We make educational kits and sell them through toy and hobby dealers and to school clubs.
We want a small two-legged robot kit, driven by eight servos and dressed in corrugated card, so that children can draw on it and re-dress it.

1. We expect to sell 200 kits a year. This is an entry-level kit, and cost matters a great deal.
2. It walks forward on a level table without a helping hand, at 10 mm or more a step.
3. It has two arms, each with a claw that opens and closes. Each claw can hold a wrapped sweet or paper ball of 5 g.
4. For the dealer's shelf it stands no taller than 190 mm. It is no wider than 170 mm with its claws shut, and no deeper than 170 mm with its arms reaching forward.
5. It weighs no more than 200 g, ready to run.
6. It runs on 4.5 V from ordinary household alkaline cells. There is to be no charger.
7. As in other toys, the cells can be reached only with a tool. Changing them must not mean peeling or cutting the card.
8. Children will grab the limbs. Every driven joint must stand 0.12 N·m without lasting damage.
9. The owner teaches it motions and calls them up with an ordinary 38 kHz infrared television remote.
10. A family can build it at home with hand tools and without soldering, and can replace a broken servo.
11. It is used in dry rooms.

The choice of processes and suppliers is open.

---

**What one foot has to hold**

In every step the whole robot stands on one sole, so the ankle sets the servo size. I budget 183 g, which is 1.80 N. The hips are 26.4 mm apart, so an upright body on one foot hangs 13.2 mm inside that ankle. With an allowance up to 20 mm, the ankle needs 1.80 × 0.020 = 0.036 N·m.

The body leans 15° to get over the foot. I estimate its centre of mass at 57 mm above the ankle axis. It then lies 57·sin 15° − 13.2·cos 15° = 2 mm outside that axis. The sole starts 7 mm inside the axis, so about 9 mm is in hand. With the hips turned I estimate 5 mm, still to be tested.

**Spending eight servos**

| Choice | Taken | Set aside | Why it loses |
|---|---|---|---|
| Joints | hip turn and ankle tilt; shoulder and gripper | three a leg, one an arm | the claws could not close |
| Cells | three AAA, 33 g | three AA, about 69 g | 183 − 33 + 69 = 219 g, over the limit |
| Limbs | aluminium strip, 1.5 mm | printed plastic | about 23 times less stiff, so 1.5 × ∛23 = 4.3 mm thick for the same stiffness |
| Servo fixing | foam tape on a flat side | screws through the ears | needs a bracket across both ears of every servo |

There is no knee. The ankles tilt the body onto one sole, both hips turn 30°, and the free foot lands 26.4 × sin 30° = 13 mm ahead. Because both hips turn together, the soles stay parallel. The gap between them closes from 12.5 mm to 9 mm.

**A leg built from two servo cases**

The ankle servo lies on its side in a 1 mm deep seat in the sole, which puts its axis 7.6 mm above the floor. The shin is screwed to the ankle's horn in front. It bends back over the ankle servo and up behind the hip servo, which stands on it with its output upward. The hip horns are fixed under the trunk, so the servo cases turn with the legs.

The sole's top is only 5.1 mm below the ankle axis. The shin therefore ends in an open fork, 2.2 mm below the axis, with 2 mm corner radii. At 35° of tilt the corner reaches 4.75 mm down and clears the sole by about 0.35 mm as drawn. Seat depth, tape thickness and servo play can use that up and must be added up before 35° is allowed; the walk tilts an ankle 25° at most. A square corner would reach 5.5 mm and hit it.

**What each joint needs**

All eight joints use one 9 g servo, with 0.12 N·m stall torque at 4.8 V. Walking draws about 1 A through 0.65 ohm of cells, fuse and transistors, which leaves 3.85 V. Stall torque is then 0.12 × 3.85/4.8 = 0.096 N·m.

| Axis | Needed | Working |
|---|---|---|
| Ankle | 0.036 N·m | above |
| Hip | 0.009 N·m | 1.80 N × sin 15° × 20 mm |
| Shoulder | 0.008 N·m | 13 g at 30 mm and 5 g at 86 mm |
| Gripper | 0.08 N at the jaw | 0.049 N shared by two faces, friction 0.3; the servo gives 0.096/0.061 = 1.6 N |

A third of the stall torque at 4.5 V, 0.12 × 4.5/4.8/3 = 0.0375 N·m, is a sensible continuous limit. The ankle's allowance is only 4% below that, and both are estimates, so one-foot poses should be short and the servo's heating in them has to be measured. The links hang on the servos' own output bushes, with no second bearing.

**A trunk around the battery**

A bent frame carries the hip horns below, a deck in front and the control board behind. The three-cell holder lies flat on the deck between the shoulder servos. Each shoulder servo is stuck on a wing of the deck and against an upright wall.

The holder's two screws need small heads, which lie 0.3 mm below the floor that the cells rest on. An ordinary M3 countersunk head would stand proud and chafe a cell.

Tape that lets a servo peel off also lets a child pull the card off, and the cells would then lie open to bare hands. The holder therefore has its own lid of 1 mm aluminium. It slides on from the front, hooks under the holder's front end and is held to the frame's post by one M3 screw. The largest opening left is a finger notch, 12.5 − 7.65 = 4.9 mm high, and a cell is 10.3 mm thick. Even if the hook bore only at its tip, it would not yield below 160 × (24 × 1²/6)/6.5 = 98 N.

The board stands on 4 mm standoffs, so its live pins stay 1.2 mm behind the deck's tenon. It carries the infrared receiver, a resettable 1.1 A fuse, a switch transistor, reverse-cell protection and a step-up converter for the logic.

**Jaws that pass each other**

Each claw has a fixed jaw on a card strap round the gripper servo. A moving jaw has the servo's horn let into it. The moving jaw runs 3.4 mm below the fixed one, so the two can cross without jamming.

**Pieces for 200 kits**

| Pieces | Material | Process | What it asks of the shape |
|---|---|---|---|
| Head, chest, back cover | corrugated card, 1.5 mm | cut flat, folded | 1.5 mm inside radius, taped corners |
| Straps, jaws | corrugated card | cut; straps folded | flutes along the jaw stems |
| Frame, deck, roof, cell lid | aluminium 5052-H32, 1 mm | laser-cut, bent | bend reliefs and drilled clinch-nut holes in frame and deck |
| Shins, arm strips | aluminium 5052-H32, 1.5 mm | laser-cut, shins bent | tapped M1.6 holes |
| Soles | plywood, 2.5 mm | routed | 1 mm radii in the seat |
| Board | FR4 | etched, soldered | notch for the roof's screw |

At this volume none of these justifies a mould. Servos, horns, holder, plugs, screws and tapes are bought.

**Leads**

Each servo lead is cut to length and crimped into its plug before packing. The leg leads are tied to two tails on the frame, and the arm leads are taped under the deck. The battery leads pass either edge of the board.

**Building it and changing cells**

1. Run every servo to its middle position before its horn goes on.
2. Fit the board's studs to the frame and build the legs. Screw the hip horns under the frame, push the legs on from below, and drive their centre screws from above.
3. Add the deck with its shoulder servos, then the board, the holder and the cells. Slide the cell lid on from the front and drive its screw.
4. Build the arms in place, plug in the leads and secure them.
5. Stick the card shell on the roof. Lower it on and drive one M3 screw through the back window.

That one screw frees the whole shell. For a change of cells, a second screw then frees their lid, which slides off forward. The hip screws are reached with holder and deck off.

**Against the brief**

| Need | Verdict |
|---|---|
| 1. Low cost | not costed; bought parts, cut pieces and boards must be priced for 200 kits before release |
| 2. 10 mm a step | 13 mm by geometry; slip and balance to be tested |
| 3. 5 g in each claw | torque and grip suffice by calculation; to be tested with real sweets |
| 4. Size | met: 166 mm high (limit 190), 147 mm wide with claws shut (limit 170), about 148 mm deep at the worst arm angle, leads included (limit 170) |
| 5. 200 g | estimated at 183 g; to be weighed |
| 6. 4.5 V | three alkaline AAA cells give 3 × 1.5 = 4.5 V, with no charger; whether servos rated at 4.8 V run well on the 3.85 V of walking, and on part-used cells, is not shown: their lowest working voltage must be had from the maker and tried |
| 7. Tool for the cells | met: two screws, no card peeled. I expect that a child can pull the taped card off, but the screwed lid then still leaves no opening over 4.9 mm for a 10.3 mm cell; its hold against a hard pull is to be tested |
| 8. 0.12 N·m | not shown: the shin sees only 3 × 120/(13 × 1.5²) = 12 MPa in torsion, but the hip's tape sees up to 120/(18 × 11²/6) = 0.33 MPa and the card jaws about 3 MPa, near what ordinary foam tape and card bear. The load also equals the servo's stall torque at 4.8 V, and how much more its plastic gears bear is not known. The hip servo needs a strap or clamp, the jaws a stronger material such as plywood, and the gears a strength figure from their maker |
| 9. Television remote | receiver fitted; controller program still to be written, reception to be tested |
| 10. Home building | no soldering, and servos peel off; spares must come with their leads cut and crimped; to be tried with families |
| 11. Dry rooms | met; neither card nor servos are sealed |

I accept these trade-offs:
- If one hip turns alone, the soles meet at about 20°, so stored motions must turn both.
- Joints hold only while powered.
- The receiver looks backward, so the remote must be aimed from behind.
- Eight stalled servos would draw 4.5/(0.65 + 8.73/8) = 2.6 A and pull the servo supply down to 2.8 V. The converter has to keep the logic alive through such dips, and that is still to be tested.
- With the claws wide open, the robot is about 195 mm across.

design.py (build123d, millimetres) builds the pieces and their assembly, and ends with product, the parts list, where each made piece names the folder of its shop programs. Its other words: bodies: what moves as one, the first standing still; joins: how the copies of a body hold; joints: a tree, each at 0 in the pose drawn; flexible: thin and springy; cables: drawn only; order: each copy with the way it comes from, and how far; show: about six seconds of the product at work; in_place: wound, tied or threaded where it sits; yearly: how many are made in a year; spec: the ratings, loads, sizes and flows of such a product; drives: what moves each axis; tools: tool points with their payload; balances: it walks, flies, swims or balances. Part 1 of 2:

FILE: design.py
"""Eight-servo walking robot in a shell of corrugated card. It faces -y; its left side is +x."""

import math

from build123d import *


LEFT, RIGHT = SIDES = (1, -1)

# Stock
CARD = 1.5  # E-flute corrugated card, drawn without its flutes
CARD_R = 1.5  # inside radius of a fold, over a former
FOLD = CARD + CARD_R
SEAM = 0.1  # air where a cut edge meets another panel
RELIEF = 1.5
STRIP_T, STRIP_R = 1.5, 1.5  # aluminium of the limbs, and its inside bend radius
SHEET_T, SHEET_R = 1, 1  # aluminium of the trunk
TAPE, TAPE_W, TAPE_R = 0.15, 12, 0.05  # yellow masking tape
PAD, THICK_PAD = 0.5, 1.5  # double-sided foam tape
PAD_W, PAD_L, WIDE_PAD_L, SQUARE_PAD = 11, 18, 22, 10
STRAP_PAD_L, STRAP_PAD_W, TUCK_PAD_L, TUCK_PAD_W = 7, 12, 60, 5

# Servo: origin on the output's axis, under the ears; the lead leaves at +x
SERVO_L, SERVO_W = 22.5, 11.2
SERVO_NOSE = 5.6  # axis to the lead end
SERVO_TAIL = SERVO_L - SERVO_NOSE
SERVO_MID = SERVO_NOSE - SERVO_L / 2
SERVO_DOWN, SERVO_UP = 14.5, 4.5
SERVO_FLOOR = 3.5  # height of the bottom cover
EAR_SPAN, EAR_T, EAR_PITCH, EAR_HOLE = 31.5, 1.8, 27.5, 2
COLLAR_D, COLLAR_H, GEAR_CAP_D = 11, 3.2, 5.6
COLLAR_TOP = SERVO_UP + COLLAR_H
SPLINE_D, SPLINE_ROOT, SPLINE_TEETH, SPLINE_H = 4.8, 4.3, 21, 2.8  # 21-tooth micro servo spline
SPLINE_TOP = COLLAR_TOP + SPLINE_H
BUSH_DEPTH, SPLINE_TAP_DEPTH = 3, 5
CORE_D = 1.1  # one core of the flat lead
LEAD_Z, LEAD_NOTCH = 2 - SERVO_DOWN, 1
LEAD_LOOP = 7.5  # a lead's bend behind its plug
STALL_TORQUE, STALL_AMPS, SERVO_SPEED, SERVO_VOLTS = 0.12, 0.55, 600, 4.8  # N m, A and deg/s at those volts
SERVO_OHMS = SERVO_VOLTS / STALL_AMPS

# Supply: three alkaline AAA cells, whose voltage sags under load
VOLTS, WALK_AMPS = 4.5, 1
CELLS_OHMS, SWITCH_OHMS = 0.5, 0.15  # the cells in their holder; fuse and transistors
WALK_VOLTS = VOLTS - WALK_AMPS * (CELLS_OHMS + SWITCH_OHMS)

# Horn, in the servo's coordinates
HORN_T, HORN_REACH, HORN_ROOT_W, HORN_TIP_W = 1.4, 15.5, 6, 4
HORN_FACE = SPLINE_TOP + 1
HUB_D, RING_D, RING_BORE = 7, 6.4, 4.2
PILOT_D = 6.6  # takes the horn's ring
HORN_HOLES = (6.6, 10, 13.4)
HORN_SCREW_D, HORN_HOLE_D, CENTRE_SCREW_D = 1.6, 1.8, 2
HIP_NUT_AF, HIP_NUT_H = 3.2, 1.3  # ISO 4032 M1.6

# Foot and leg
SOLE_L, SOLE_W, SOLE_T, SOLE_CLIP = 78, 45, 2.5, 5
SOLE_GAP, SOLE_Y = 12.5, -1
SOLE_X = (SOLE_GAP + SOLE_W) / 2
SEAT_DEPTH, SEAT_PLAY, SEAT_CORNER, SEAT_BAY = 1, 0.15, 1, 5  # the ankle servo's seat in the sole
HIP_X = 13.2
STRIP_W, STRIP_TOE, STRIP_CORNER, TOE_CORNER, TOE_LEAD_IN = 13, 2.2, 1.5, 2, 0.75
SHIN_Y, SHIN_H = -14, 22.4  # its front face; ankle axis to its top
HEEL_H, HEEL_SLOT = 14, 4.2  # the shin's fork behind the hip servo, and its slot for the lead
ANKLE_Z = SOLE_T - SEAT_DEPTH + PAD + SERVO_W / 2
ANKLE_Y = SHIN_Y + STRIP_T + HORN_FACE
HIP_Y = SHIN_Y + SERVO_TAIL
HIP_Z = ANKLE_Z + SHIN_H + PAD + SERVO_DOWN

# Frame: origin under the hip plate, midway between the hips
FRAME_Z = HIP_Z + HORN_FACE
FRAME_W, FRAME_CORNER = 38, 1.5
DECK_FRONT, DECK_H, STEP_Y = -38, 11, -20.5
PLATE_BACK, PLATE_WINDOW_Y, PLATE_WINDOW = 6.2, -6.5, (15, 20)
LEDGE_WINDOW_AT, LEDGE_WINDOW = (-4.5, -30), (20, 10)
POST_Y, POST_W = 8, 20
BAR_W, BAR_H = 37, 6.4
TAIL_END, TIE_Y, TIE_WAIST, TIE_NOTCH = 20, 17, 3.5, 3
TAIL_W = (FRAME_W - POST_W) / 2 - RELIEF
TAIL_X = (FRAME_W - TAIL_W) / 2
TIE_W, TIE_T, TIE_HEAD = 2.5, 1, (3.6, 4, 4.7)  # cable tie 2.5 x 100

# Deck: origin on its top, over the frame's
DECK_Z = FRAME_Z + DECK_H
DECK_BACK, DECK_WINDOW_Y, DECK_WINDOW = -3.5, -15, (14, 15)
TONGUE_W, TENON_W, TENON_L, TENON_PLAY, TENON_LEAD_IN = 12, 5, 2, 0.2, 0.5
WING_X, WALL_FROM, WALL_H = 37.5, 20, 11

# Arm: origin on the shoulder axis; the claw points along -y
SHOULDER_X, SHOULDER_Y = 33.5, -16
SHOULDER_Z = DECK_Z + PAD + SERVO_W / 2
ARM_STRIP_X = SHOULDER_X + HORN_FACE
GRIP_X = ARM_STRIP_X + STRIP_T + PAD + SERVO_W / 2
GRIP_REACH, GRIP_Z = 25, 7
ARM_STRIP_L = 29
STRAP_FROM, STRAP_W, STRAP_TOP = 12, 11, 22
STRAP_MID = STRAP_FROM + STRAP_W / 2
STRAP_IN = ARM_STRIP_X - HORN_T - SEAM - CARD - GRIP_X  # its outer faces, from the gripper's axis
STRAP_OUT = SERVO_W / 2 + PAD + CARD
STRAP_H = STRAP_TOP - GRIP_Z + SERVO_DOWN + PAD + CARD
STRAP_PAD = HORN_T + SEAM
FIXED_STEM_W, FIXED_STEM_FROM, MOVING_STEM_W = 12, 11, 11.2
JAW_NECK, JAW_HEEL, JAW_CORNER = 45, 53, 1
JAW_PLAY = 0.05  # round the horn that is let into a moving jaw
# Each claw has a short hook on its -x side and a long sickle on its +x side: (across, ahead of the shoulder), from neck to heel
HOOK = [(-16, 50), (-21.5, 57), (-21.5, 66), (-15, 74), (-6, 78), (0, 77), (0, 69), (-6, 68), (-11, 65), (-12.5, 62), (-11, 58), (-7, 55)]
SICKLE = [(15, 48), (20, 56), (19, 66), (12, 76), (4, 83), (-5, 87), (-4, 79), (5, 71), (10.5, 60), (5, 55)]

# Pose, and what the controller allows. The stored poses turn both hips together: one alone brings the soles together at 20 degrees.
ARM_DROP = {LEFT: 30, RIGHT: 21}  # below level
JAW_OPEN = {LEFT: 3, RIGHT: 4}
ARM_LIMITS = (-30, 65)  # higher, a jaw meets the head; lower, a claw meets the floor
WALK_DROP = 45  # the lowest that a claw hangs while the body leans
JAW_LIMITS, HIP_LIMITS, ANKLE_LIMITS = (-45, 45), (-30, 30), (-35, 30)

# Battery holder for three IEC LR03 cells; its leads leave at -x, to the robot's back
HOLDER_L, HOLDER_W, HOLDER_H, HOLDER_WALL, HOLDER_SIDE = 52, 36, 12, 1.5, 1.1
CELL_D, CELL_L, CELL_PITCH = 10.3, 44.3, 11.5
CONTACT_T, CONTACT_W, CONTACT_H, CONTACT_PIP, CONTACT_PRESS = 0.4, 8.4, 7.4, 0.6, 0.2
HOLDER_HOLE_X, HOLDER_HOLE_D, HOLDER_SINK_D, HOLDER_SCREW_D, HOLDER_SCREW_L = 12, 3.2, 5.6, 3, 5
HOLDER_HEAD_D, HOLDER_HEAD_H = 4.5, 1  # a small head, which sinks below the holder's floor and keeps off the cell over it
HOLDER_HEAD_CONE = (HOLDER_HEAD_D - HOLDER_SCREW_D) / 2
HOLDER_SCREW_Z = HOLDER_WALL - (HOLDER_SINK_D - HOLDER_SCREW_D) / 2 + HOLDER_HEAD_H
HOLDER_LEAD_Y, HOLDER_LEAD_Z = 15.4, 2.4
HOLDER_GAP = 2.4  # to the post, for the heads of the board's screws
HOLDER_Y = HIP_Y + POST_Y - HOLDER_GAP - HOLDER_L / 2
CLINCH_D, CLINCH_H, CLINCH_SHANK_D, CLINCH_SHANK_H = 6.3, 1.5, 4.2, 0.9  # self-clinching nut M3
M3_HOLE_D = 3.4
FRONT_FIXING, REAR_FIXING = [(s * CELL_PITCH, HOLDER_Y - s * HOLDER_HOLE_X - HIP_Y) for s in SIDES]  # the holder's two holes, on frame and deck
CELL_Z = HOLDER_WALL + CELL_D / 2
CELL_TIP = HOLDER_L / 2 - HOLDER_WALL - CONTACT_T - CONTACT_PIP
CELL_ROWS = [(-CELL_PITCH, -1), (0, 1), (CELL_PITCH, -1)]  # across the holder, and the way that plus points

# Control board: upright behind the frame, parts facing back
BOARD_W, BOARD_H, BOARD_T, BOARD_CORNER, BOARD_Z = 36, 42, 1.2, 2, 81.5
BOARD_SCREW_D, BOARD_SCREW_L, BOARD_HOLE_D = 2, 10, 2.2
STANDOFF_H = 4  # the standoffs lock the screws to the frame as studs, and keep the headers' live pins off the deck's tenon
BOARD_NUT_AF, BOARD_NUT_H, BOARD_NUT_RING = 4, 1.6, 0.6  # ISO 10511 M2; the standoffs have the same flats
BOARD_SCREW_X, BOARD_SCREW_ROWS = 15.2, (-6, 15.5)
BOARD_HOLES = [(x, y) for y in BOARD_SCREW_ROWS for x in (-BOARD_SCREW_X, BOARD_SCREW_X)]
POST_BACK = HIP_Y + POST_Y + SHEET_T
BOARD_Y = POST_BACK + STANDOFF_H
BOARD_NOTCH_W, BOARD_NOTCH_Y = 7, 18  # the roof's screw is reached through it
PIN_PITCH, PIN, PIN_HOLE, PIN_OUT, PIN_TAIL = 2.54, 0.64, 1, 6, 3  # 2.54 mm servo connector
CHANNELS, HEADER_PITCH, HEADER_Y = 8, 3.8, -15
HEADERS = [((k - (CHANNELS - 1) / 2) * HEADER_PITCH, HEADER_Y) for k in range(CHANNELS)]
PLUG_H, PLUG_GRIP = 14, 0.6  # its spring sockets close this far without a pin
SOCKET_AT, SOCKET_PITCH, SOCKET_OFFSET = (-13, 0.7), 2.5, 0.5  # JST XH, two poles in a row along the board's x, off the housing's middle
SOCKET_L, SOCKET_W, SOCKET_H, SOCKET_WALL, SOCKET_FLOOR, SOCKET_PLUG_H = 7.4, 5.75, 7, 0.8, 2, 7.8

# Cell lid: hooked under the holder's front end and screwed to the post
CELL_LID_W, CELL_LID_HOOK, CELL_LID_EDGE = 24, 6, 4.75  # width of its bent ends, length of its hook, screw to its upper edge
CELL_LID_GAP, CELL_LID_PLAY = 0.2, 0.5  # in front of the holder; over and under it, so that the holder's edges clear the bends
CELL_LID_SCREW_L = 4  # ISO 7045 M3x4, whose tip stays 2 mm off the board
CELL_LID_SCREW_Z = BOARD_Z + sum(BOARD_SCREW_ROWS) / 2

# Roof
ROOF_Z, ROOF_L, ROOF_W, ROOF_BAR, ROOF_RIM = 106, 54.7, 20, 5, 3.5
ROOF_WINDOWS, ROOF_WINDOW_L = (-11.5, -36), 13
ROOF_TONGUE_W, ROOF_TONGUE_END, ROOF_LEAD_IN = 25.4, 4.5, 2  # between the upper standoffs; it ends this far below its screw
ROOF_SCREW_D, ROOF_SCREW_L, ROOF_SCREW_HEAD = 3, 5, 5.6  # ISO 7045 M3x5
ROOF_SCREW_Z = BOARD_Z + BOARD_NOTCH_Y
ROOF_SLOT_L = 4.4  # upright, for its screw: the standoffs under the shoulders may show a flat or a corner

# Shell
SHELL_TOP = ROOF_Z + THICK_PAD + CARD
CHEST_W, CHEST_FACE_W, CHEST_H, CHEST_SIDE_H = 48, 46, 40, 41
CHEST_TOP_D, CHEST_SIDE_D, CHEST_KNEE = 15.2, 24, 27
CHEST_Y = HOLDER_Y - HOLDER_L / 2 - THICK_PAD - CARD
CHEST_GAP = 1  # the sides start this far behind the front fold
COVER_Y = CHEST_Y + CHEST_TOP_D + 0.3
COVER_W = CHEST_W - 2 * (CARD + SEAM)
COVER_TOP_D, COVER_H, COVER_HEEL = 58, 43, 63
NOTCH_L, NOTCH_DROP = 37, 29.5  # the sides end just over the shoulder servos, which take a push on the head
FLAP_ANGLE, FLAP_L = 72, 39
WINDOW_W, WINDOW_H, WINDOW_DOWN, WINDOW_CORNER = 38.4, 22, 17, 3  # for the receiver, the lamp, both switches and the roof's screw
TOP_WINDOW_Y, TOP_WINDOW = 38.5, (32, 14)  # lightens the cover's top under the head
HEAD_W, HEAD_D, HEAD_H, HEAD_Y = 79, 53, 55, -10
HEAD_Z = SHELL_TOP + THICK_PAD
LID_GAP, HEAD_PAD_X = 0.4, 13
HEAD_WINDOW = (14, 36)  # in its floor between the pads, to press the flap home
HEAD_TUCK = 8  # flap of the floor, stuck to the inside of the face
TAPE_LEG, TAPE_SHORT, TAPE_LONG, TAPE_POINT = 9, 4.5, 17, 9
CHEST_TAPE_LEG = 13  # round the chest's right corner and along its side
LID_TAPES = (-15, 18)  # from the head's middle, front to back
HEAD_SEAM_TAPES = (39.5, 24)  # above its floor
FLAP_TAPES, FLAP_TAPE_LEG = (19, 33), 3  # down the back flap; they end short of its window
LEAD_TAPE_X, LEAD_TAPE_Y, LEAD_TAPE_SPAN = 26.7, -8, 12  # holds both leads of an arm under its wing


def fold_section(way, t, r):
    """The section of a folded sheet: way runs along one face, the sheet lies to its left, r is the inside radius."""
    way = [Vector(p) for p in way]
    runs = [(b - a).normalized() for a, b in zip(way, way[1:])]
    lefts = [Vector(-run.Y, run.X) for run in runs]
    other = [p + (a + b) * t / (1 + a.dot(b)) for p, a, b in zip(way, lefts[:1] + lefts, lefts + lefts[-1:])]
    with BuildSketch(mode=Mode.PRIVATE) as section:
        Polygon(*way, *other[::-1], align=None)
        for k in range(1, len(way) - 1):
            outside, inside = (way[k], other[k]) if runs[k - 1].cross(runs[k]).Z > 0 else (other[k], way[k])
            fillet(section.vertices().sort_by_distance(inside)[0], r)
            fillet(section.vertices().sort_by_distance(outside)[0], r + t)
    return section.sketch


def corners(sketch, points):
    return [sketch.vertices().sort_by_distance(p)[0] for p in points]


def spline_section(play=0):
    radii = (SPLINE_D / 2 + play, SPLINE_ROOT / 2 + play)
    with BuildSketch(mode=Mode.PRIVATE) as section:
        Polygon(*[Vector(radii[k % 2], 0).rotate(Axis.Z, 180 * k / SPLINE_TEETH) for k in range(2 * SPLINE_TEETH)], align=None)
    return section.sketch


ON_FLOOR = (Align.CENTER, Align.CENTER, Align.MIN)
HANGING = (Align.CENTER, Align.CENTER, Align.MAX)


# Made pieces


def servo_seat():
    """The side of the left ankle servo, in the sole's coordinates: its case, a slot for its ear and a bay for its collar. It runs out at the sole's inner edge."""
    with BuildSketch(mode=Mode.PRIVATE) as seat:
        with Locations((HIP_X - SOLE_X, ANKLE_Y - SOLE_Y)):
            with Locations((SERVO_TAIL + SEAT_PLAY, (SERVO_DOWN - SERVO_UP) / 2)):
                Rectangle(SERVO_L + SEAT_BAY, SERVO_DOWN + SERVO_UP + 2 * SEAT_PLAY, align=(Align.MAX, Align.CENTER))
            with Locations((0, -EAR_T / 2)):
                Rectangle(EAR_SPAN / 2 - SERVO_MID + SEAT_CORNER, EAR_T + 2 * SEAT_PLAY, align=(Align.MIN, Align.CENTER))
            Rectangle(SEAT_BAY, COLLAR_TOP + SEAT_PLAY, align=(Align.CENTER, Align.MAX))
    return seat.sketch


def make_sole():
    """The left one. Its seat places and clocks the ankle servo, which is stuck in it over its whole side."""
    with BuildPart() as sole:
        with BuildSketch() as plan:
            Rectangle(SOLE_W, SOLE_L)
            chamfer(plan.vertices(), SOLE_CLIP)
        extrude(amount=SOLE_T)
        with BuildSketch(Plane.XY.offset(SOLE_T)) as seat:
            add(servo_seat())
            by_x, by_y = seat.vertices().group_by(Axis.X), seat.vertices().group_by(Axis.Y)
            fillet([*by_x[-1], *by_y[0], *by_x[-2].sort_by(Axis.Y)[::3]], SEAT_CORNER)
        extrude(amount=-SEAT_DEPTH, mode=Mode.SUBTRACT)
    return sole.part


def make_right_sole():
    with BuildPart() as sole:
        add(make_sole())
        mirror(about=Plane.YZ, mode=Mode.REPLACE)
    return sole.part


def horn_seat(length):
    """The end of a strip that takes a horn: a fork round its ring, and three M1.6 holes over the horn's own."""
    with BuildSketch(mode=Mode.PRIVATE) as seat:
        with Locations((-STRIP_TOE, 0)):
            Rectangle(length + STRIP_TOE, STRIP_W, align=(Align.MIN, Align.CENTER))
        fillet(seat.vertices().group_by(Axis.X)[0], TOE_CORNER)
        Circle(PILOT_D / 2, mode=Mode.SUBTRACT)
        Rectangle(PILOT_D, PILOT_D, align=(Align.MAX, Align.CENTER), mode=Mode.SUBTRACT)
        fillet(corners(seat, [(-STRIP_TOE, s * PILOT_D / 2) for s in SIDES]), TOE_LEAD_IN)
        with Locations(*[(r, 0) for r in HORN_HOLES]):
            Circle(HORN_SCREW_D / 2, mode=Mode.SUBTRACT)
    return seat.sketch


def make_shin():
    """On the ankle horn's face, x up the leg. The hip servo is stuck on its flange and against its forked heel, which squares it and shares the ankle's moment."""
    upright, back = SHIN_H - STRIP_T - STRIP_R, STRIP_T - SERVO_L - PAD
    with BuildPart() as shin:
        extrude(horn_seat(upright), amount=STRIP_T)
        with BuildSketch(Plane.XZ):
            add(fold_section([(SHIN_H + HEEL_H, back), (SHIN_H, back), (SHIN_H, STRIP_T), (upright - 1, STRIP_T)], STRIP_T, STRIP_R))
        extrude(amount=STRIP_W / 2, both=True)
        with BuildSketch(Plane.YZ):  # the heel is as wide as the servo
            root, end = back + STRIP_R + RELIEF, back - STRIP_T
            Polygon((SERVO_W / 2, end), (STRIP_W / 2, end), (STRIP_W / 2, root + RELIEF), (SERVO_W / 2, root), align=None)
            mirror(about=Plane.YZ)
            with Locations((0, end)):
                SlotOverall(2 * (root - end + RELIEF), HEEL_SLOT, rotation=90)
        extrude(amount=SHIN_H + HEEL_H, mode=Mode.SUBTRACT)
        fillet(shin.edges().filter_by(Axis.Z).group_by(Axis.X)[-1], TOE_LEAD_IN)
    return shin.part


def make_arm_strip():
    with BuildPart() as strip:
        extrude(horn_seat(ARM_STRIP_L), amount=STRIP_T)
        fillet(strip.edges().filter_by(Axis.Z).group_by(Axis.X)[-1], STRIP_CORNER)
    return strip.part


def make_frame():
    """The hip plate with a tail for each leg's leads, a step up to the ledge that the deck lies on, and a post for the board, the cell lid and the roof."""
    under, back = DECK_H - 2 * SHEET_T, POST_Y + SHEET_T
    with BuildPart() as frame:
        with BuildSketch(Plane.YZ):
            add(fold_section([(DECK_FRONT, under), (STEP_Y, under), (STEP_Y, 0), (PLATE_BACK, 0)], SHEET_T, SHEET_R))
        extrude(amount=FRAME_W / 2, both=True)
        fillet(frame.edges().filter_by(Axis.Z).group_by(Axis.Y)[0], FRAME_CORNER)
        with BuildSketch(Plane.YZ):
            add(fold_section([(0, 0), (back, 0), (back, ROOF_Z - SHEET_T - SHEET_R - FRAME_Z)], SHEET_T, SHEET_R))
        extrude(amount=POST_W / 2, both=True)
        fillet(frame.edges().filter_by(Axis.Y).group_by(Axis.Z)[-1], FRAME_CORNER)
        with BuildSketch():  # tails, each with a waist for its cable tie
            with Locations((TAIL_X, 0)):
                RectangleRounded(TAIL_W, TAIL_END, FRAME_CORNER / 2, align=(Align.CENTER, Align.MIN))
            with Locations((TAIL_X, TIE_Y)), GridLocations(TIE_WAIST + TAIL_W, 0, 2, 1):
                Rectangle(TAIL_W, TIE_NOTCH, mode=Mode.SUBTRACT)
            mirror(about=Plane.YZ)
        extrude(amount=SHEET_T)
        with BuildSketch(Plane.XZ.offset(-back)):  # crossbars for the board's screws
            with Locations(*[(0, BOARD_Z - FRAME_Z + y) for y in BOARD_SCREW_ROWS]):
                RectangleRounded(BAR_W, BAR_H, FRAME_CORNER)
                with GridLocations(2 * BOARD_SCREW_X, 0, 2, 1):
                    Circle(BOARD_HOLE_D / 2, mode=Mode.SUBTRACT)
        extrude(amount=SHEET_T)
        with BuildSketch(Plane.XZ.offset(-back)):  # slot for the deck's tenon, and the holes of the cell lid's nut and the roof's
            with Locations((0, DECK_H - SHEET_T / 2)):
                Rectangle(TENON_W + TENON_PLAY, SHEET_T + TENON_PLAY)
            with Locations((0, CELL_LID_SCREW_Z - FRAME_Z), (0, ROOF_SCREW_Z - FRAME_Z)):
                Circle(CLINCH_SHANK_D / 2)
        extrude(amount=SHEET_T, mode=Mode.SUBTRACT)
        with BuildSketch():  # lightening windows, the post's reliefs, the seats of the hip horns, and the hole of the holder's front nut
            with Locations((0, PLATE_WINDOW_Y)):
                RectangleRounded(*PLATE_WINDOW, WINDOW_CORNER)
            with Locations(LEDGE_WINDOW_AT):
                RectangleRounded(*LEDGE_WINDOW, WINDOW_CORNER)
            with Locations((0, PLATE_BACK)), GridLocations(POST_W + RELIEF, 0, 2, 1):
                Circle(RELIEF / 2)
            with GridLocations(2 * HIP_X, 0, 2, 1):
                Circle(PILOT_D / 2)
                with Locations(*[(0, -r) for r in HORN_HOLES[::2]]):
                    Circle(HORN_HOLE_D / 2)
            with Locations(FRONT_FIXING):
                Circle(CLINCH_SHANK_D / 2)
        extrude(amount=DECK_H, mode=Mode.SUBTRACT)
    return frame.part


def make_deck():
    """Carries the battery holder, and a shoulder servo on each wing: the wall behind it squares it and stops its ear. The front lies on the frame's ledge, the tenon in its post."""
    side, nose, wall = HOLDER_W / 2, SHOULDER_Y - SERVO_NOSE - HIP_Y, SHOULDER_Y + SERVO_TAIL + PAD - HIP_Y
    root, tip = wall - SHEET_R - SHEET_T, POST_Y + TENON_L
    with BuildPart() as deck:
        with BuildSketch(Plane.YZ.offset(WALL_FROM)):
            add(fold_section([(wall, WALL_H), (wall, 0), (root, 0)], SHEET_T, SHEET_R))
        extrude(amount=SHOULDER_X - WALL_FROM)
        fillet(deck.edges().filter_by(Axis.Y).group_by(Axis.Z)[-1], FRAME_CORNER)
        mirror(about=Plane.YZ)
        with BuildSketch() as plan:
            half = [(side, DECK_FRONT), (side, nose), (WING_X, nose), (WING_X, root), (side, root), (side, DECK_BACK + RELIEF), (TONGUE_W / 2, DECK_BACK + RELIEF),
                    (TONGUE_W / 2, POST_Y), (TENON_W / 2, POST_Y), (TENON_W / 2, tip)]
            both_sides = lambda points: [(s * x, y) for x, y in points for s in SIDES]
            Polygon(*half, *[(-x, y) for x, y in half[::-1]], align=None)
            fillet(corners(plan, both_sides(half[:4] + half[6:8])), FRAME_CORNER)
            chamfer(corners(plan, both_sides(half[-1:])), TENON_LEAD_IN)
            with Locations((0, root)), GridLocations(side + WALL_FROM, 0, 2, 1):  # the walls' reliefs
                Circle((WALL_FROM - side) / 2, mode=Mode.SUBTRACT)
            with Locations(LEDGE_WINDOW_AT):
                RectangleRounded(*LEDGE_WINDOW, WINDOW_CORNER, mode=Mode.SUBTRACT)
            with Locations((0, DECK_WINDOW_Y)):
                RectangleRounded(*DECK_WINDOW, WINDOW_CORNER, mode=Mode.SUBTRACT)
            with Locations(FRONT_FIXING):
                Circle(M3_HOLE_D / 2, mode=Mode.SUBTRACT)
            with Locations(REAR_FIXING):
                Circle(CLINCH_SHANK_D / 2, mode=Mode.SUBTRACT)
        extrude(amount=-SHEET_T)
    return deck.part


def make_roof():
    """The shell is stuck on it. Its tongue drops in behind the post until its shoulders lie on the upper standoffs, and one screw through it holds the shell on.
    With that screw out, the shell lifts off, and the screw of the cell lid can be reached. Origin on top, over the post's back."""
    screw, shoulder = ROOF_SCREW_Z - ROOF_Z, BOARD_Z + BOARD_SCREW_ROWS[1] + BOARD_NUT_AF / 2 - ROOF_Z
    toe = screw - ROOF_TONGUE_END
    with BuildPart() as roof:
        with BuildSketch(Plane.YZ):
            add(fold_section([(SHEET_T, toe), (SHEET_T, 0), (-ROOF_L, 0)], SHEET_T, SHEET_R))
        extrude(amount=BAR_W / 2, both=True)
        with BuildSketch() as plan:
            half = [(ROOF_W / 2, -ROOF_L), (ROOF_W / 2, -ROOF_BAR), (BAR_W / 2, -ROOF_BAR), (BAR_W / 2, SHEET_T)]
            Polygon(*half, *[(-x, y) for x, y in half[::-1]], align=None)
            fillet(plan.vertices().filter_by_position(Axis.Y, -ROOF_L, -ROOF_BAR), FRAME_CORNER)
            with Locations(*[(0, y) for y in ROOF_WINDOWS]):
                RectangleRounded(ROOF_W - 2 * ROOF_RIM, ROOF_WINDOW_L, WINDOW_CORNER, mode=Mode.SUBTRACT)
        extrude(amount=toe, mode=Mode.INTERSECT)
        with BuildSketch(Plane.XZ):
            edge = ROOF_TONGUE_W / 2
            Polygon((edge - ROOF_LEAD_IN, toe), (BAR_W / 2, toe), (BAR_W / 2, shoulder), (edge, shoulder), (edge, toe + ROOF_LEAD_IN), align=None)
            mirror(about=Plane.YZ)
            with Locations((0, screw)):
                SlotOverall(ROOF_SLOT_L, M3_HOLE_D, rotation=90)
        extrude(amount=-SHEET_T, mode=Mode.SUBTRACT)
    return roof.part


def make_cell_lid():
    """Shuts the cells in even when the card is off. It slides on from the front until its upright end meets the post, where one screw holds it; its hook lies under the holder.
    Origin on the deck's top, at the post's front."""
    front, under, screw = -HOLDER_GAP - HOLDER_L - CELL_LID_GAP, HOLDER_H + CELL_LID_PLAY, CELL_LID_SCREW_Z - DECK_Z
    with BuildPart() as lid:
        with BuildSketch(Plane.YZ):
            add(fold_section([(front + CELL_LID_HOOK, -CELL_LID_PLAY), (front, -CELL_LID_PLAY), (front, under), (0, under), (0, screw + CELL_LID_EDGE)], SHEET_T, SHEET_R))
        extrude(amount=CELL_LID_W / 2, both=True)
        fillet(lid.edges().filter_by(Axis.Y).group_by(Axis.Z)[-1], FRAME_CORNER)
        fillet(lid.edges().filter_by(Axis.Z).group_by(Axis.Z)[0], FRAME_CORNER)
        with BuildSketch(Plane.XY.offset(under)):  # between its bends it is as wide as the holder
            with Locations((0, -HOLDER_GAP - HOLDER_L / 2)):
                RectangleRounded(HOLDER_W, HOLDER_L - 2 * SHEET_R, FRAME_CORNER)
        extrude(amount=SHEET_T)
        with BuildSketch(Plane.XZ):
            with Locations((0, screw)):
                Circle(M3_HOLE_D / 2)
        extrude(amount=SHEET_T, mode=Mode.SUBTRACT)
    return lid.part


def make_head():
    """One blank: a band of four walls with its seam at the left rear corner; lid and floor fold from the back wall, and the floor's flap is stuck to the face."""
    x, y, hinge = HEAD_W / 2, HEAD_D / 2, HEAD_W / 2 - FOLD - RELIEF
    tuck = CARD + PAD - y
    with BuildPart() as head:
        with BuildSketch():
            add(fold_section([(x - CARD - SEAM, y), (-x, y), (-x, -y), (x, -y), (x, y)], CARD, CARD_R))
        extrude(amount=HEAD_H - CARD - LID_GAP)
        with BuildSketch(Plane.XZ.offset(-y)):  # room and reliefs for the two folds
            with Locations((FOLD - x, FOLD / 2), (FOLD - x, HEAD_H - FOLD / 2)):
                Rectangle(HEAD_W - FOLD - CARD, FOLD, align=(Align.MIN, Align.CENTER))
        extrude(amount=CARD, mode=Mode.SUBTRACT)
        with BuildSketch(Plane.YZ):
            add(fold_section([(tuck, HEAD_TUCK), (tuck, 0), (y, 0), (y, HEAD_H), (-y, HEAD_H)], CARD, CARD_R))
        extrude(amount=hinge, both=True)
        with Locations((0, -FOLD / 2, HEAD_H)):  # the lid covers the walls' top edges
            Box(HEAD_W, HEAD_D - FOLD, CARD, align=HANGING)
        with Locations((0, (tuck + y) / 2, 0)):  # between its folds the floor reaches both side walls
            Box(HEAD_W - 2 * (CARD + SEAM), y - tuck - 2 * (FOLD + RELIEF), CARD, align=ON_FLOOR)
        with BuildSketch():
            RectangleRounded(*HEAD_WINDOW, WINDOW_CORNER)
        extrude(amount=CARD, mode=Mode.SUBTRACT)
    return head.part


def make_chest():
    """Origin at the middle of the top front edge; the face and both sides fold down from the top."""
    x, start = CHEST_W / 2, FOLD + CHEST_GAP
    with BuildPart() as chest:
        with BuildSketch(Plane.XZ):
            add(fold_section([(x, -CHEST_SIDE_H), (x, 0), (-x, 0), (-x, -CHEST_SIDE_H)], CARD, CARD_R))
        extrude(amount=-CHEST_SIDE_D)
        with BuildSketch(Plane.YZ):
            Polygon((start, 0), (start, -CHEST_SIDE_H), (CHEST_SIDE_D, -CHEST_SIDE_H), (CHEST_SIDE_D, -CHEST_KNEE), (CHEST_TOP_D, -FOLD), (CHEST_TOP_D, 0), align=None)
        extrude(amount=x, both=True, mode=Mode.INTERSECT)
        with BuildSketch(Plane.YZ):
            add(fold_section([(CHEST_TOP_D, 0), (0, 0), (0, -CHEST_H)], CARD, CARD_R))
        extrude(amount=x - FOLD, both=True)
        with Locations((0, CARD / 2, -FOLD)):
            Box(CHEST_FACE_W, CARD, CHEST_H - FOLD, align=HANGING)
    return chest.part


FLAP_DOWN = Vector(0, math.cos(math.radians(FLAP_ANGLE)), -math.sin(math.radians(FLAP_ANGLE)))
FLAP = Plane((0, COVER_TOP_D, 0), x_dir=(1, 0, 0), z_dir=Vector(1, 0, 0).cross(FLAP_DOWN))  # its outer face; y runs down it


def make_back_cover():
    """Origin at the middle of the top front edge; both sides and the sloping back flap fold down from the top."""
    x, setback = COVER_W / 2, FOLD * math.tan(math.radians(FLAP_ANGLE / 2))
    on_flap = lambda down, depth: tuple(FLAP.from_local_coords((0, down, -depth)))[1:]
    top_end = COVER_TOP_D - setback - RELIEF / 2
    with BuildPart() as cover:
        with BuildSketch(Plane.XZ):
            add(fold_section([(x, -COVER_H), (x, 0), (-x, 0), (-x, -COVER_H)], CARD, CARD_R))
        extrude(amount=-COVER_TOP_D - FLAP_L)
        with BuildSketch(Plane.YZ):
            Polygon((0, 0), (0, -NOTCH_DROP), (NOTCH_L, -NOTCH_DROP), (NOTCH_L, -COVER_H), (COVER_HEEL, -COVER_H),
                    on_flap(FLAP_L, CARD + SEAM), on_flap(2 * FOLD, CARD + SEAM), (top_end, -FOLD), (top_end, 0), align=None)
        extrude(amount=x, both=True, mode=Mode.INTERSECT)
        with BuildSketch(Plane.YZ):
            add(fold_section([on_flap(FLAP_L, 0), (COVER_TOP_D, 0), (0, 0)], CARD, CARD_R))
        extrude(amount=x - FOLD, both=True)
        with BuildSketch(FLAP):  # below its fold the flap covers the sides' edges
            with Locations((0, FOLD)):
                Rectangle(COVER_W, FLAP_L - FOLD, align=(Align.CENTER, Align.MIN))
        extrude(amount=-CARD)
        with BuildSketch(FLAP):
            with Locations((0, WINDOW_DOWN)):
                RectangleRounded(WINDOW_W, WINDOW_H, WINDOW_CORNER)
        extrude(amount=-CARD, mode=Mode.SUBTRACT)
        with BuildSketch():
            with Locations((0, TOP_WINDOW_Y)):
                RectangleRounded(*TOP_WINDOW, WINDOW_CORNER)
        extrude(amount=-CARD, mode=Mode.SUBTRACT)
    return cover.part


def make_strap():
    """A band round the gripper servo, stuck to its side, its base and the arm strip; the fixed jaw is glued on it. Origin on its top, over the servo's middle, x outward."""
    with BuildPart() as strap:
        with BuildSketch(Plane.XZ):
            add(fold_section([(STRAP_OUT, -STRAP_H), (STRAP_OUT, 0), (STRAP_IN, 0), (STRAP_IN, -STRAP_H), (STRAP_OUT - CARD - SEAM, -STRAP_H)], CARD, CARD_R))
        extrude(amount=STRAP_W / 2, both=True)
    return strap.part


def horn_outline(play=0):
    """The horn's hub and arm, along x."""
    tip, root_r, tip_r = HORN_REACH - HORN_TIP_W / 2, HORN_ROOT_W / 2 + play, HORN_TIP_W / 2 + play
    with BuildSketch(mode=Mode.PRIVATE) as outline:
        Polygon((0, -root_r), (tip, -tip_r), (tip, tip_r), (0, root_r), align=None)
        Circle(HUB_D / 2 + play)
        with Locations((tip, 0)):
            Circle(tip_r)
    return outline.sketch


def jaw(blade, moving):
    """A jaw with its origin on the gripper's axis, pointing along -y. The horn is let into a moving jaw and drives it by its arm; tape only keeps it there."""
    half = math.copysign((MOVING_STEM_W if moving else FIXED_STEM_W) / 2, blade[0][0])
    root = GRIP_REACH if moving else FIXED_STEM_FROM
    points = [(x, GRIP_REACH - ahead) for x, ahead in [(half, root), (half, JAW_NECK), *blade, (-half, JAW_HEEL), (-half, root)]]
    with BuildPart() as part:
        with BuildSketch() as plan:
            Polygon(*points, align=None)
            fillet(corners(plan, points[1:-1]), JAW_CORNER)
            if moving:
                Circle(MOVING_STEM_W / 2)
                add(horn_outline(JAW_PLAY), rotation=-90, mode=Mode.SUBTRACT)
        extrude(amount=CARD)
    return part.part


def make_fixed_hook():
    return jaw(HOOK, moving=False)


def make_moving_sickle():
    return jaw(SICKLE, moving=True)


def make_fixed_sickle():
    return jaw(SICKLE, moving=False)


def make_moving_hook():
    return jaw(HOOK, moving=True)


def make_board():
    with BuildPart() as board:
        with BuildSketch():
            RectangleRounded(BOARD_W, BOARD_H, BOARD_CORNER)
            with Locations(*BOARD_HOLES):
                Circle(BOARD_HOLE_D / 2, mode=Mode.SUBTRACT)
            with Locations(*HEADERS), GridLocations(0, PIN_PITCH, 1, 3):
                Circle(PIN_HOLE / 2, mode=Mode.SUBTRACT)
            with Locations(SOCKET_AT), GridLocations(SOCKET_PITCH, 0, 2, 1):
                Circle(PIN_HOLE / 2, mode=Mode.SUBTRACT)
            with Locations((0, BOARD_H / 2)):
                SlotCenterToCenter(BOARD_H - 2 * BOARD_NOTCH_Y, BOARD_NOTCH_W, rotation=90, mode=Mode.SUBTRACT)
        extrude(amount=BOARD_T)
    return board.part


# Bought pieces


def make_servo_case():
    with BuildPart() as case:
        with BuildSketch(Plane.XY.offset(-SERVO_DOWN)):
            with Locations((SERVO_MID, 0)):
                RectangleRounded(SERVO_L, SERVO_W, 0.8)
        extrude(amount=SERVO_DOWN + SERVO_UP)
        chamfer(case.edges().group_by(Axis.Z)[0] + case.edges().group_by(Axis.Z)[-1], 0.3)
        for z in (SERVO_FLOOR - SERVO_DOWN, -1):  # seams between bottom cover, middle and gear cap
            with BuildSketch(Plane.XY.offset(z)):
                with Locations((SERVO_MID, 0)):
                    Rectangle(SERVO_L + 1, SERVO_W + 1)
                    RectangleRounded(SERVO_L - 0.4, SERVO_W - 0.4, 0.6, mode=Mode.SUBTRACT)
            extrude(amount=0.25, mode=Mode.SUBTRACT)
        with BuildSketch():
            with Locations((SERVO_MID, 0)):
                RectangleRounded(EAR_SPAN, SERVO_W, 1.5)
                with GridLocations(EAR_PITCH, 0, 2, 1):
                    Circle(EAR_HOLE / 2, mode=Mode.SUBTRACT)
        extrude(amount=EAR_T)
        with Locations((0, 0, EAR_T)):
            Cylinder(COLLAR_D / 2, COLLAR_TOP - EAR_T, align=ON_FLOOR)
            with Locations((-COLLAR_D / 2 - 1, 0)):
                Cylinder(GEAR_CAP_D / 2, COLLAR_TOP - EAR_T, align=ON_FLOOR)
        chamfer(case.edges().group_by(Axis.Z)[-1], 0.4)
        with Locations((0, 0, COLLAR_TOP)):
            Hole(SPLINE_D / 2 + 0.05, BUSH_DEPTH)
        with Locations((SERVO_NOSE, 0, LEAD_Z)):
            Box(2 * LEAD_NOTCH, 3 * CORE_D + 0.6, CORE_D + 0.6, mode=Mode.SUBTRACT)
        with BuildSketch(Plane.XY.offset(-SERVO_DOWN)):  # heads of the four case screws
            with Locations((SERVO_MID, 0)), GridLocations(SERVO_L - 3.6, SERVO_W - 3.6, 2, 2):
                Circle(1.1)
                Circle(0.8, mode=Mode.SUBTRACT)
        extrude(amount=0.6, mode=Mode.SUBTRACT)
    return case.part


def make_servo_output():
    with BuildPart() as output:
        with Locations((0, 0, COLLAR_TOP)):
            Cylinder(SPLINE_D / 2, BUSH_DEPTH - 0.05, align=HANGING)
        with BuildSketch(Plane.XY.offset(COLLAR_TOP)):
            add(spline_section(-0.01))
        extrude(amount=SPLINE_H - 0.4)
        with Locations((0, 0, SPLINE_TOP)):
            Cone(SPLINE_ROOT / 2 - 0.05, SPLINE_ROOT / 2 - 0.35, 0.4, align=HANGING)  # lead-in
            Hole(CENTRE_SCREW_D / 2, SPLINE_TAP_DEPTH)
    return output.part


def make_horn():
    hub_foot = COLLAR_TOP + 0.4
    with BuildPart() as horn:
        with BuildSketch(Plane.XY.offset(HORN_FACE)):
            add(horn_outline())
            with Locations(*[(r, 0) for r in HORN_HOLES]):
                Circle(HORN_HOLE_D / 2, mode=Mode.SUBTRACT)
        extrude(amount=-HORN_T)
        with Locations((0, 0, HORN_FACE)):
            Cylinder(HUB_D / 2, HORN_FACE - hub_foot, align=HANGING)
            Cylinder(RING_D / 2, STRIP_T, align=ON_FLOOR)
        chamfer(horn.edges().group_by(Axis.Z)[-1], 0.3)
        with Locations((0, 0, HORN_FACE + STRIP_T)):
            CounterBoreHole(CENTRE_SCREW_D / 2 + 0.1, RING_BORE / 2, STRIP_T)
        with BuildSketch(Plane.XY.offset(hub_foot)):
            add(spline_section())
        extrude(amount=SPLINE_TOP - hub_foot, mode=Mode.SUBTRACT)
    return horn.part


def pan_screw(d, length, head=None):
    """ISO 7045"""
    with BuildPart() as screw:
        Cylinder(head / 2 if head else d, 0.8 * d, align=ON_FLOOR)
        fillet(screw.edges().sort_by(Axis.Z)[-1], 0.42 * d)
        Cylinder(d / 2, length, align=HANGING)
        chamfer(screw.edges().sort_by(Axis.Z)[0], 0.12 * d)
        with Locations((0, 0, 0.8 * d)), PolarLocations(0, 2, angular_range=180):
            Box(d, 0.25 * d, 0.5 * d, align=HANGING, mode=Mode.SUBTRACT)
    return screw.part


def make_holder_screw():
    """M3x5, countersunk at 90 degrees, with a small head; origin on its top."""
    with BuildPart() as screw:
        Cylinder(HOLDER_SCREW_D / 2, HOLDER_SCREW_L, align=HANGING)
        chamfer(screw.edges().sort_by(Axis.Z)[0], 0.12 * HOLDER_SCREW_D)
        Cylinder(HOLDER_HEAD_D / 2, HOLDER_HEAD_H - HOLDER_HEAD_CONE, align=HANGING)
        with Locations((0, 0, -HOLDER_HEAD_H)):
            Cone(HOLDER_SCREW_D / 2, HOLDER_HEAD_D / 2, HOLDER_HEAD_CONE, align=ON_FLOOR)
        with PolarLocations(0, 2, angular_range=180):
            Box(HOLDER_HEAD_D / 2, 0.2 * HOLDER_SCREW_D, HOLDER_HEAD_H, align=HANGING, mode=Mode.SUBTRACT)
    return screw.part


def make_clinch_nut():
    with BuildPart() as nut:
        Cylinder(CLINCH_D / 2, CLINCH_H, align=ON_FLOOR)
        Cylinder(CLINCH_SHANK_D / 2, CLINCH_SHANK_H, align=HANGING)
        Hole(HOLDER_SCREW_D / 2)
    return nut.part


def hexagon_nut(d, across_flats, height, ring=0):
    with BuildPart() as nut:
        with BuildSketch():
            RegularPolygon(across_flats / 2, 6, major_radius=False)
        extrude(amount=height)
        if ring:
            with Locations((0, 0, height)):
                Cone(0.48 * across_flats, 0.4 * across_flats, ring, align=ON_FLOOR)
        Hole(d / 2)
    return nut.part


def make_holder_tray():
    with BuildPart() as tray:
        with BuildSketch():
            RectangleRounded(HOLDER_L, HOLDER_W, 1)
        extrude(amount=HOLDER_H)
        with Locations((0, 0, HOLDER_WALL)):
            Box(HOLDER_L - 2 * HOLDER_WALL, HOLDER_W - 2 * HOLDER_SIDE, HOLDER_H, align=ON_FLOOR, mode=Mode.SUBTRACT)
            with GridLocations(0, CELL_PITCH, 1, 2):  # ribs between the cells
                Box(HOLDER_L - 2 * HOLDER_WALL, 1.2, 3, align=ON_FLOOR)
        with Locations((0, 0, CELL_Z + 1)):  # room for fingers
            Box(HOLDER_L / 2, HOLDER_W, HOLDER_H, align=ON_FLOOR, mode=Mode.SUBTRACT)
        with Locations(*[(s * HOLDER_HOLE_X, s * CELL_PITCH, HOLDER_WALL) for s in SIDES]):
            CounterSinkHole(HOLDER_HOLE_D / 2, HOLDER_SINK_D / 2, counter_sink_angle=90)
        with BuildSketch(Plane.YZ.offset(-HOLDER_L / 2)):  # outlets of the leads
            with Locations((0, HOLDER_LEAD_Z)), GridLocations(2 * HOLDER_LEAD_Y, 0, 2, 1):
                Circle(0.7)
        extrude(amount=HOLDER_WALL, mode=Mode.SUBTRACT)
    return tray.part


def make_holder_contacts():
    """A pip at each plus end and a conical spring at each minus end, both drawn a little into the cell that they press; two links put the cells in series."""
    plate = HOLDER_L / 2 - HOLDER_WALL - CONTACT_T
    spring = plate + CELL_TIP - CELL_L + CONTACT_PRESS
    with BuildPart() as contacts:
        for y, way in CELL_ROWS:
            with Locations((0, y, CELL_Z)), GridLocations(2 * plate + CONTACT_T, 0, 2, 1):
                Box(CONTACT_T, CONTACT_W, CONTACT_H)
            with Locations(Location((way * plate, y, CELL_Z), (0, -90 * way, 0))):
                Cylinder(1.6, CONTACT_PIP + CONTACT_PRESS, align=ON_FLOOR)
            with Locations(Location((-way * plate, y, CELL_Z), (0, 90 * way, 0))):
                Cone(3.4, 2, spring, align=ON_FLOOR)
                Cone(2.8, 1.4, spring, align=ON_FLOOR, mode=Mode.SUBTRACT)
        with Locations(*[(s * (plate + CONTACT_T / 2), s * CELL_PITCH / 2, CELL_Z) for s in SIDES]):
            Box(CONTACT_T, CELL_PITCH, CONTACT_H / 2)
    return contacts.part


def make_cell():
    with BuildPart() as cell:
        Cylinder(CELL_D / 2, CELL_L - 1.2, align=ON_FLOOR)
        chamfer(cell.edges().filter_by(GeomType.CIRCLE), 0.4)
        Cylinder(1.85, CELL_L, align=ON_FLOOR)
    return cell.part


def make_servo_header():
    with BuildPart() as header:
        Box(PIN_PITCH, 3 * PIN_PITCH, PIN_PITCH, align=ON_FLOOR)
        with Locations((0, 0, -PIN_TAIL)), GridLocations(0, PIN_PITCH, 1, 3):
            Box(PIN, PIN, PIN_TAIL + PIN_PITCH + PIN_OUT, align=ON_FLOOR)
    return header.part


def make_servo_plug():
    with BuildPart() as plug:
        Box(PIN_PITCH, 3 * PIN_PITCH, PLUG_H, align=ON_FLOOR)
        chamfer(plug.edges().filter_by(Axis.Z).group_by(Axis.X)[-1], 0.6)  # the keyed side
        with GridLocations(0, PIN_PITCH, 1, 3):
            Box(PLUG_GRIP, PLUG_GRIP, PIN_OUT + 1, align=ON_FLOOR, mode=Mode.SUBTRACT)
            with Locations((0, 0, PLUG_H)):
                Hole(0.8, 1)
    return plug.part


def make_battery_socket():
    with BuildPart() as socket:
        Box(SOCKET_W, SOCKET_L, SOCKET_H, align=ON_FLOOR)
        with Locations((0, 0, SOCKET_FLOOR)):
            Box(SOCKET_W - 2 * SOCKET_WALL, SOCKET_L - 2 * SOCKET_WALL, SOCKET_H, align=ON_FLOOR, mode=Mode.SUBTRACT)
            with Locations((SOCKET_W / 2, 0)):  # keyway
                Box(3 * SOCKET_WALL, 1.5, SOCKET_H, align=ON_FLOOR, mode=Mode.SUBTRACT)
        with Locations((-SOCKET_OFFSET, 0, -PIN_TAIL)), GridLocations(0, SOCKET_PITCH, 1, 2):
            Box(PIN, PIN, PIN_TAIL + SOCKET_H - 1, align=ON_FLOOR)
    return socket.part


def make_battery_plug():
    with BuildPart() as plug:
        Box(SOCKET_W - 2 * SOCKET_WALL, SOCKET_L - 2 * SOCKET_WALL, SOCKET_PLUG_H, align=ON_FLOOR)
        with Locations((SOCKET_W / 2 - SOCKET_WALL, 0)):  # key
            Box(2 * SOCKET_WALL, 1.2, SOCKET_PLUG_H, align=ON_FLOOR)
        with Locations((-SOCKET_OFFSET, 0)), GridLocations(0, SOCKET_PITCH, 1, 2):
            Box(PLUG_GRIP, PLUG_GRIP, SOCKET_H - SOCKET_FLOOR, align=ON_FLOOR, mode=Mode.SUBTRACT)
            with Locations((0, 0, SOCKET_PLUG_H)):
                Hole(0.9, 1)
    return plug.part


def pad(length, thickness, width=PAD_W):
    with BuildPart() as part:
        Box(length, width, thickness, align=ON_FLOOR)
    return part.part


def tape(way, r=TAPE_R):
    """A tab of masking tape whose sticky face follows way."""
    with BuildPart() as tab:
        extrude(fold_section(way, TAPE, r), amount=TAPE_W / 2, both=True)
    return tab.part


def torn_tape(leg):
    """Round a corner, with a torn point at its long end."""
    with BuildPart() as tab:
        add(tape([(TAPE_LONG, 0), (0, 0), (0, leg)]))
        with BuildSketch(Plane.XZ):
            Polygon((TAPE_LONG - TAPE_POINT, -TAPE_W / 2), (TAPE_LONG, -TAPE_W / 2), (TAPE_LONG, 0), align=None)
            mirror(about=Plane.XZ)
        extrude(amount=1, both=True, mode=Mode.SUBTRACT)
    return tab.part


def make_jaw_tape():
    """Over the fixed jaw's stem and down the strap; origin on the jaw's top, x outward."""
    knee = CARD + FOLD * 0.7
    return tape([(FIXED_STEM_W / 2 - TAPE_LEG, 0), (FIXED_STEM_W / 2, 0), (STRAP_OUT, -knee), (STRAP_OUT, -knee - TAPE_LEG)])


def make_horn_tape():
    """Wound round the moving jaw's stem and the horn in it, and lapped over itself on top; origin under the jaw."""
    with BuildPart() as wrap:
        with BuildSketch():
            with Locations((0, CARD / 2)):
                RectangleRounded(MOVING_STEM_W + 2 * TAPE, CARD + 2 * TAPE, TAPE)
                Rectangle(MOVING_STEM_W, CARD, mode=Mode.SUBTRACT)
            with Locations((0, CARD + TAPE)):
                Rectangle(TAPE_LEG, TAPE, align=(Align.CENTER, Align.MIN))
        extrude(amount=TAPE_W / 2, both=True)
    return wrap.part


def make_cable_tie():
    """Drawn tight round the waist of a tail and two flat leads under it, its end cut off; origin under the tail, y up."""
    height = SHEET_T + 2 * CORE_D
    with BuildPart() as tie:
        with BuildSketch():
            with Locations((0, SHEET_T - height / 2)):
                RectangleRounded(TIE_WAIST + 2 * TIE_T, height + 2 * TIE_T, TIE_T)
                Rectangle(TIE_WAIST, height, mode=Mode.SUBTRACT)
        extrude(amount=TIE_W / 2, both=True)
        with Locations((0, SHEET_T, 0)):  # the head lies on top, with the slot of its ratchet
            Box(*TIE_HEAD, align=(Align.CENTER, Align.MIN, Align.CENTER))
        with Locations((0, SHEET_T + TIE_T, 0)):
            Box(TIE_HEAD[0], TIE_HEAD[1] - 2 * TIE_T, TIE_W, align=(Align.CENTER, Align.MIN, Align.CENTER), mode=Mode.SUBTRACT)
    return tie.part


def make_lead_tape():
    """Bridges two flat leads, one on the other; origin on the face that it sticks to."""
    half = [(-LEAD_TAPE_SPAN / 2, 0), (-2 * CORE_D, 0), (-1.5 * CORE_D, 2 * CORE_D)]
    return tape(half + [(-x, y) for x, y in half[::-1]])


# Places

X, Y, Z = Vector(1, 0, 0), Vector(0, 1, 0), Vector(0, 0, 1)


def place(at, x_dir=X, z_dir=Z):
    return Plane(at, x_dir=x_dir, z_dir=z_dir).location


def over_edge(at, first_leg, second_leg):
    return place(at, first_leg, first_leg.cross(second_leg))


def point(location, *at):
    return (location * Pos(*at)).position


def heading(location, way):
    return point(location, *way) - location.position


ARM = {s: Location((0, SHOULDER_Y, SHOULDER_Z), (ARM_DROP[s], 0, 0)) for s in SIDES}
CLAW = {s: ARM[s] * Pos(s * GRIP_X, 0, 0) for s in SIDES}
ANKLE = {s: place((s * HIP_X, ANKLE_Y, ANKLE_Z), -s * X, -Y) for s in SIDES}
HIP = {s: place((s * HIP_X, HIP_Y, HIP_Z), Y, Z) for s in SIDES}
SHOULDER = {s: place((s * SHOULDER_X, SHOULDER_Y, SHOULDER_Z), -Y, s * X) for s in SIDES}
GRIPPER = {s: CLAW[s] * place((0, -GRIP_REACH, GRIP_Z), -Y, Z) for s in SIDES}
ANKLE_HORN = {s: ANKLE[s] * Rot(0, 0, -90 * s) for s in SIDES}
HIP_HORN = {s: HIP[s] * Rot(0, 0, 180) for s in SIDES}
SHOULDER_HORN = {s: SHOULDER[s] * Rot(0, 0, s * ARM_DROP[s]) for s in SIDES}
GRIPPER_HORN = {s: GRIPPER[s] * Rot(0, 0, s * JAW_OPEN[s]) for s in SIDES}
SERVOS = [row[s] for row in (ANKLE, HIP, SHOULDER, GRIPPER) for s in SIDES]
HORNS = [row[s] for row in (ANKLE_HORN, HIP_HORN, SHOULDER_HORN, GRIPPER_HORN) for s in SIDES]
ON_HORN = Pos(0, 0, HORN_FACE)
behind_horn = lambda r: Location((r, 0, HORN_FACE - HORN_T), (180, 0, 0))
HORN_SCREWS = [row[s] * behind_horn(r) for row, holes in ((ANKLE_HORN, HORN_HOLES[::2]), (SHOULDER_HORN, HORN_HOLES[:2])) for s in SIDES for r in holes]
HIP_SCREWS = [HIP_HORN[s] * behind_horn(r) for s in SIDES for r in HORN_HOLES[::2]]
FIXED_JAW = {s: CLAW[s] * Pos(0, -GRIP_REACH, STRAP_TOP) for s in SIDES}
MOVING_JAW = {s: GRIPPER_HORN[s] * ON_HORN * Pos(0, 0, -HORN_T) * Rot(0, 0, 90) for s in SIDES}
FRAME = Pos(0, HIP_Y, FRAME_Z)
DECK = Pos(0, HIP_Y, DECK_Z)
HOLDER = place((0, HOLDER_Y, DECK_Z), -Y, Z)

BOARD = place((0, BOARD_Y, BOARD_Z), -X, Y)
PLUGS = [BOARD * Pos(x, y, BOARD_T + PIN_PITCH) for x, y in HEADERS]
BOARD_SCREWS = [BOARD * Location((x, y, -STANDOFF_H - SHEET_T), (180, 0, 0)) for x, y in BOARD_HOLES]
BATTERY_SOCKET = BOARD * Pos(*SOCKET_AT, BOARD_T) * Rot(0, 0, -90) * Pos(SOCKET_OFFSET, 0)
BATTERY_PLUG = BATTERY_SOCKET * Pos(0, 0, SOCKET_FLOOR)
ROOF = Pos(0, POST_BACK, ROOF_Z)
HEAD = Pos(0, HEAD_Y, HEAD_Z)
CHEST = Pos(0, CHEST_Y, SHELL_TOP)
COVER = Pos(0, COVER_Y, SHELL_TOP)

if __name__ == "__main__":
    case, output, horn = make_servo_case(), make_servo_output(), make_horn()
    centre_screw, horn_screw = pan_screw(CENTRE_SCREW_D, 5), pan_screw(HORN_SCREW_D, 3)
    hip_screw, hip_nut = pan_screw(HORN_SCREW_D, 4), hexagon_nut(HORN_SCREW_D, HIP_NUT_AF, HIP_NUT_H)
    board_screw = pan_screw(BOARD_SCREW_D, BOARD_SCREW_L)
    standoff, board_nut = hexagon_nut(BOARD_SCREW_D, BOARD_NUT_AF, STANDOFF_H), hexagon_nut(BOARD_SCREW_D, BOARD_NUT_AF, BOARD_NUT_H, BOARD_NUT_RING)
    holder_screw, clinch_nut, cable_tie = make_holder_screw(), make_clinch_nut(), make_cable_tie()
    shin, arm_strip, strap = make_shin(), make_arm_strip(), make_strap()
    cell, header, plug = make_cell(), make_servo_header(), make_servo_plug()
    wide_pad, long_pad, square_pad = pad(WIDE_PAD_L, PAD, PAD_L), pad(PAD_L, PAD), pad(SQUARE_PAD, PAD, SQUARE_PAD)
    shell_pad, strap_pad = pad(PAD_L, THICK_PAD), pad(STRAP_PAD_L, STRAP_PAD, STRAP_PAD_W)
    corner_tape, seam_tape = tape([(TAPE_LEG, 0), (0, 0), (0, TAPE_LEG)]), tape([(TAPE_SHORT, 0), (0, 0), (0, TAPE_SHORT)])
    fold_tape, flat_tape = tape([(TAPE_LEG, 0), (0, 0), (0, TAPE_LEG + FOLD)], FOLD), pad(TAPE_LONG, TAPE, TAPE_W)
    flap_tape = tape([(FLAP_TAPE_LEG, 0), (0, 0), (0, TAPE_SHORT)])
    jaw_tape, horn_tape, lead_tape = make_jaw_tape(), make_horn_tape(), make_lead_tape()
    side_pad = lambda way: place((SERVO_MID, way * SERVO_W / 2, (SERVO_UP - SERVO_DOWN) / 2), X, way * Y)
    end_pad = lambda way: place((SERVO_MID + way * SERVO_L / 2, 0, -SQUARE_PAD / 2 - 1), Y, way * X)
    assembly = Compound(children=[
        FRAME * make_frame(),  # Frame-1
        DECK * make_deck(),  # Deck-1
        Pos(SOLE_X, SOLE_Y, 0) * make_sole(),  # Sole-1
        Pos(-SOLE_X, SOLE_Y, 0) * make_right_sole(),  # Right sole-1
        *[ANKLE_HORN[s] * ON_HORN * shin for s in SIDES],  # Shin
        *[SHOULDER_HORN[s] * ON_HORN * arm_strip for s in SIDES],  # Arm strip
        *[at * case for at in SERVOS],  # Servo case
        *[at * output for at in HORNS],  # Servo output
        *[at * horn for at in HORNS],  # Horn
        *[at * ON_HORN * centre_screw for at in HORNS],  # Centre screw
        *[at * horn_screw for at in HORN_SCREWS],  # Horn screw
        *[at * hip_screw for at in HIP_SCREWS],  # Hip screw
        *[at * Location((0, 0, -HORN_T - SHEET_T), (180, 0, 0)) * hip_nut for at in HIP_SCREWS],  # Hip nut
        *[row[s] * side_pad(s) * wide_pad for row in (ANKLE, SHOULDER) for s in SIDES],  # Wide pad
        *[HIP[s] * Pos(SERVO_NOSE + PAD - STRIP_R - PAD_L / 2, 0, -SERVO_DOWN - PAD) * long_pad for s in SIDES],  # Long pad
        *[CLAW[s] * place((-s * SERVO_W / 2, -GRIP_REACH - SERVO_MID, 0), Y, -s * X) * long_pad for s in SIDES],  # Long pad
        *[CLAW[s] * place((s * SERVO_W / 2, -STRAP_MID, GRIP_Z + (SERVO_UP - SERVO_DOWN) / 2), Z, s * X) * long_pad for s in SIDES],  # Long pad
        *[row[s] * end_pad(way) * square_pad for row, way in ((HIP, 1), (SHOULDER, -1)) for s in SIDES],  # Square pad
        *[CLAW[s] * Pos(0, -STRAP_MID, GRIP_Z - SERVO_DOWN - PAD) * square_pad for s in SIDES],  # Square pad
        *[ARM[s] * place((s * ARM_STRIP_X, STRAP_PAD_L / 2 - STRAP_FROM - STRAP_W, 0), Y, -s * X) * strap_pad for s in SIDES],  # Strap pad
        HOLDER * make_holder_tray(),  # Holder tray-1
        HOLDER * make_holder_contacts(),  # Holder contacts-1
        *[DECK * Pos(x, y, HOLDER_SCREW_Z) * holder_screw for x, y in (FRONT_FIXING, REAR_FIXING)],  # Holder screw
        DECK * place((*FRONT_FIXING, -2 * SHEET_T), X, -Z) * clinch_nut,  # Clinch nut-1
        DECK * place((*REAR_FIXING, -SHEET_T), X, -Z) * clinch_nut,  # Clinch nut-2
        place((0, POST_BACK - SHEET_T, ROOF_SCREW_Z), X, -Y) * clinch_nut,  # Clinch nut-3
        place((0, POST_BACK, CELL_LID_SCREW_Z), X, Y) * clinch_nut,  # Clinch nut-4
        *[HOLDER * place((way * (CELL_TIP - CELL_L), y, CELL_Z), Y, way * X) * cell for y, way in CELL_ROWS],  # Cell
        DECK * Pos(0, POST_Y, 0) * make_cell_lid(),  # Cell lid-1
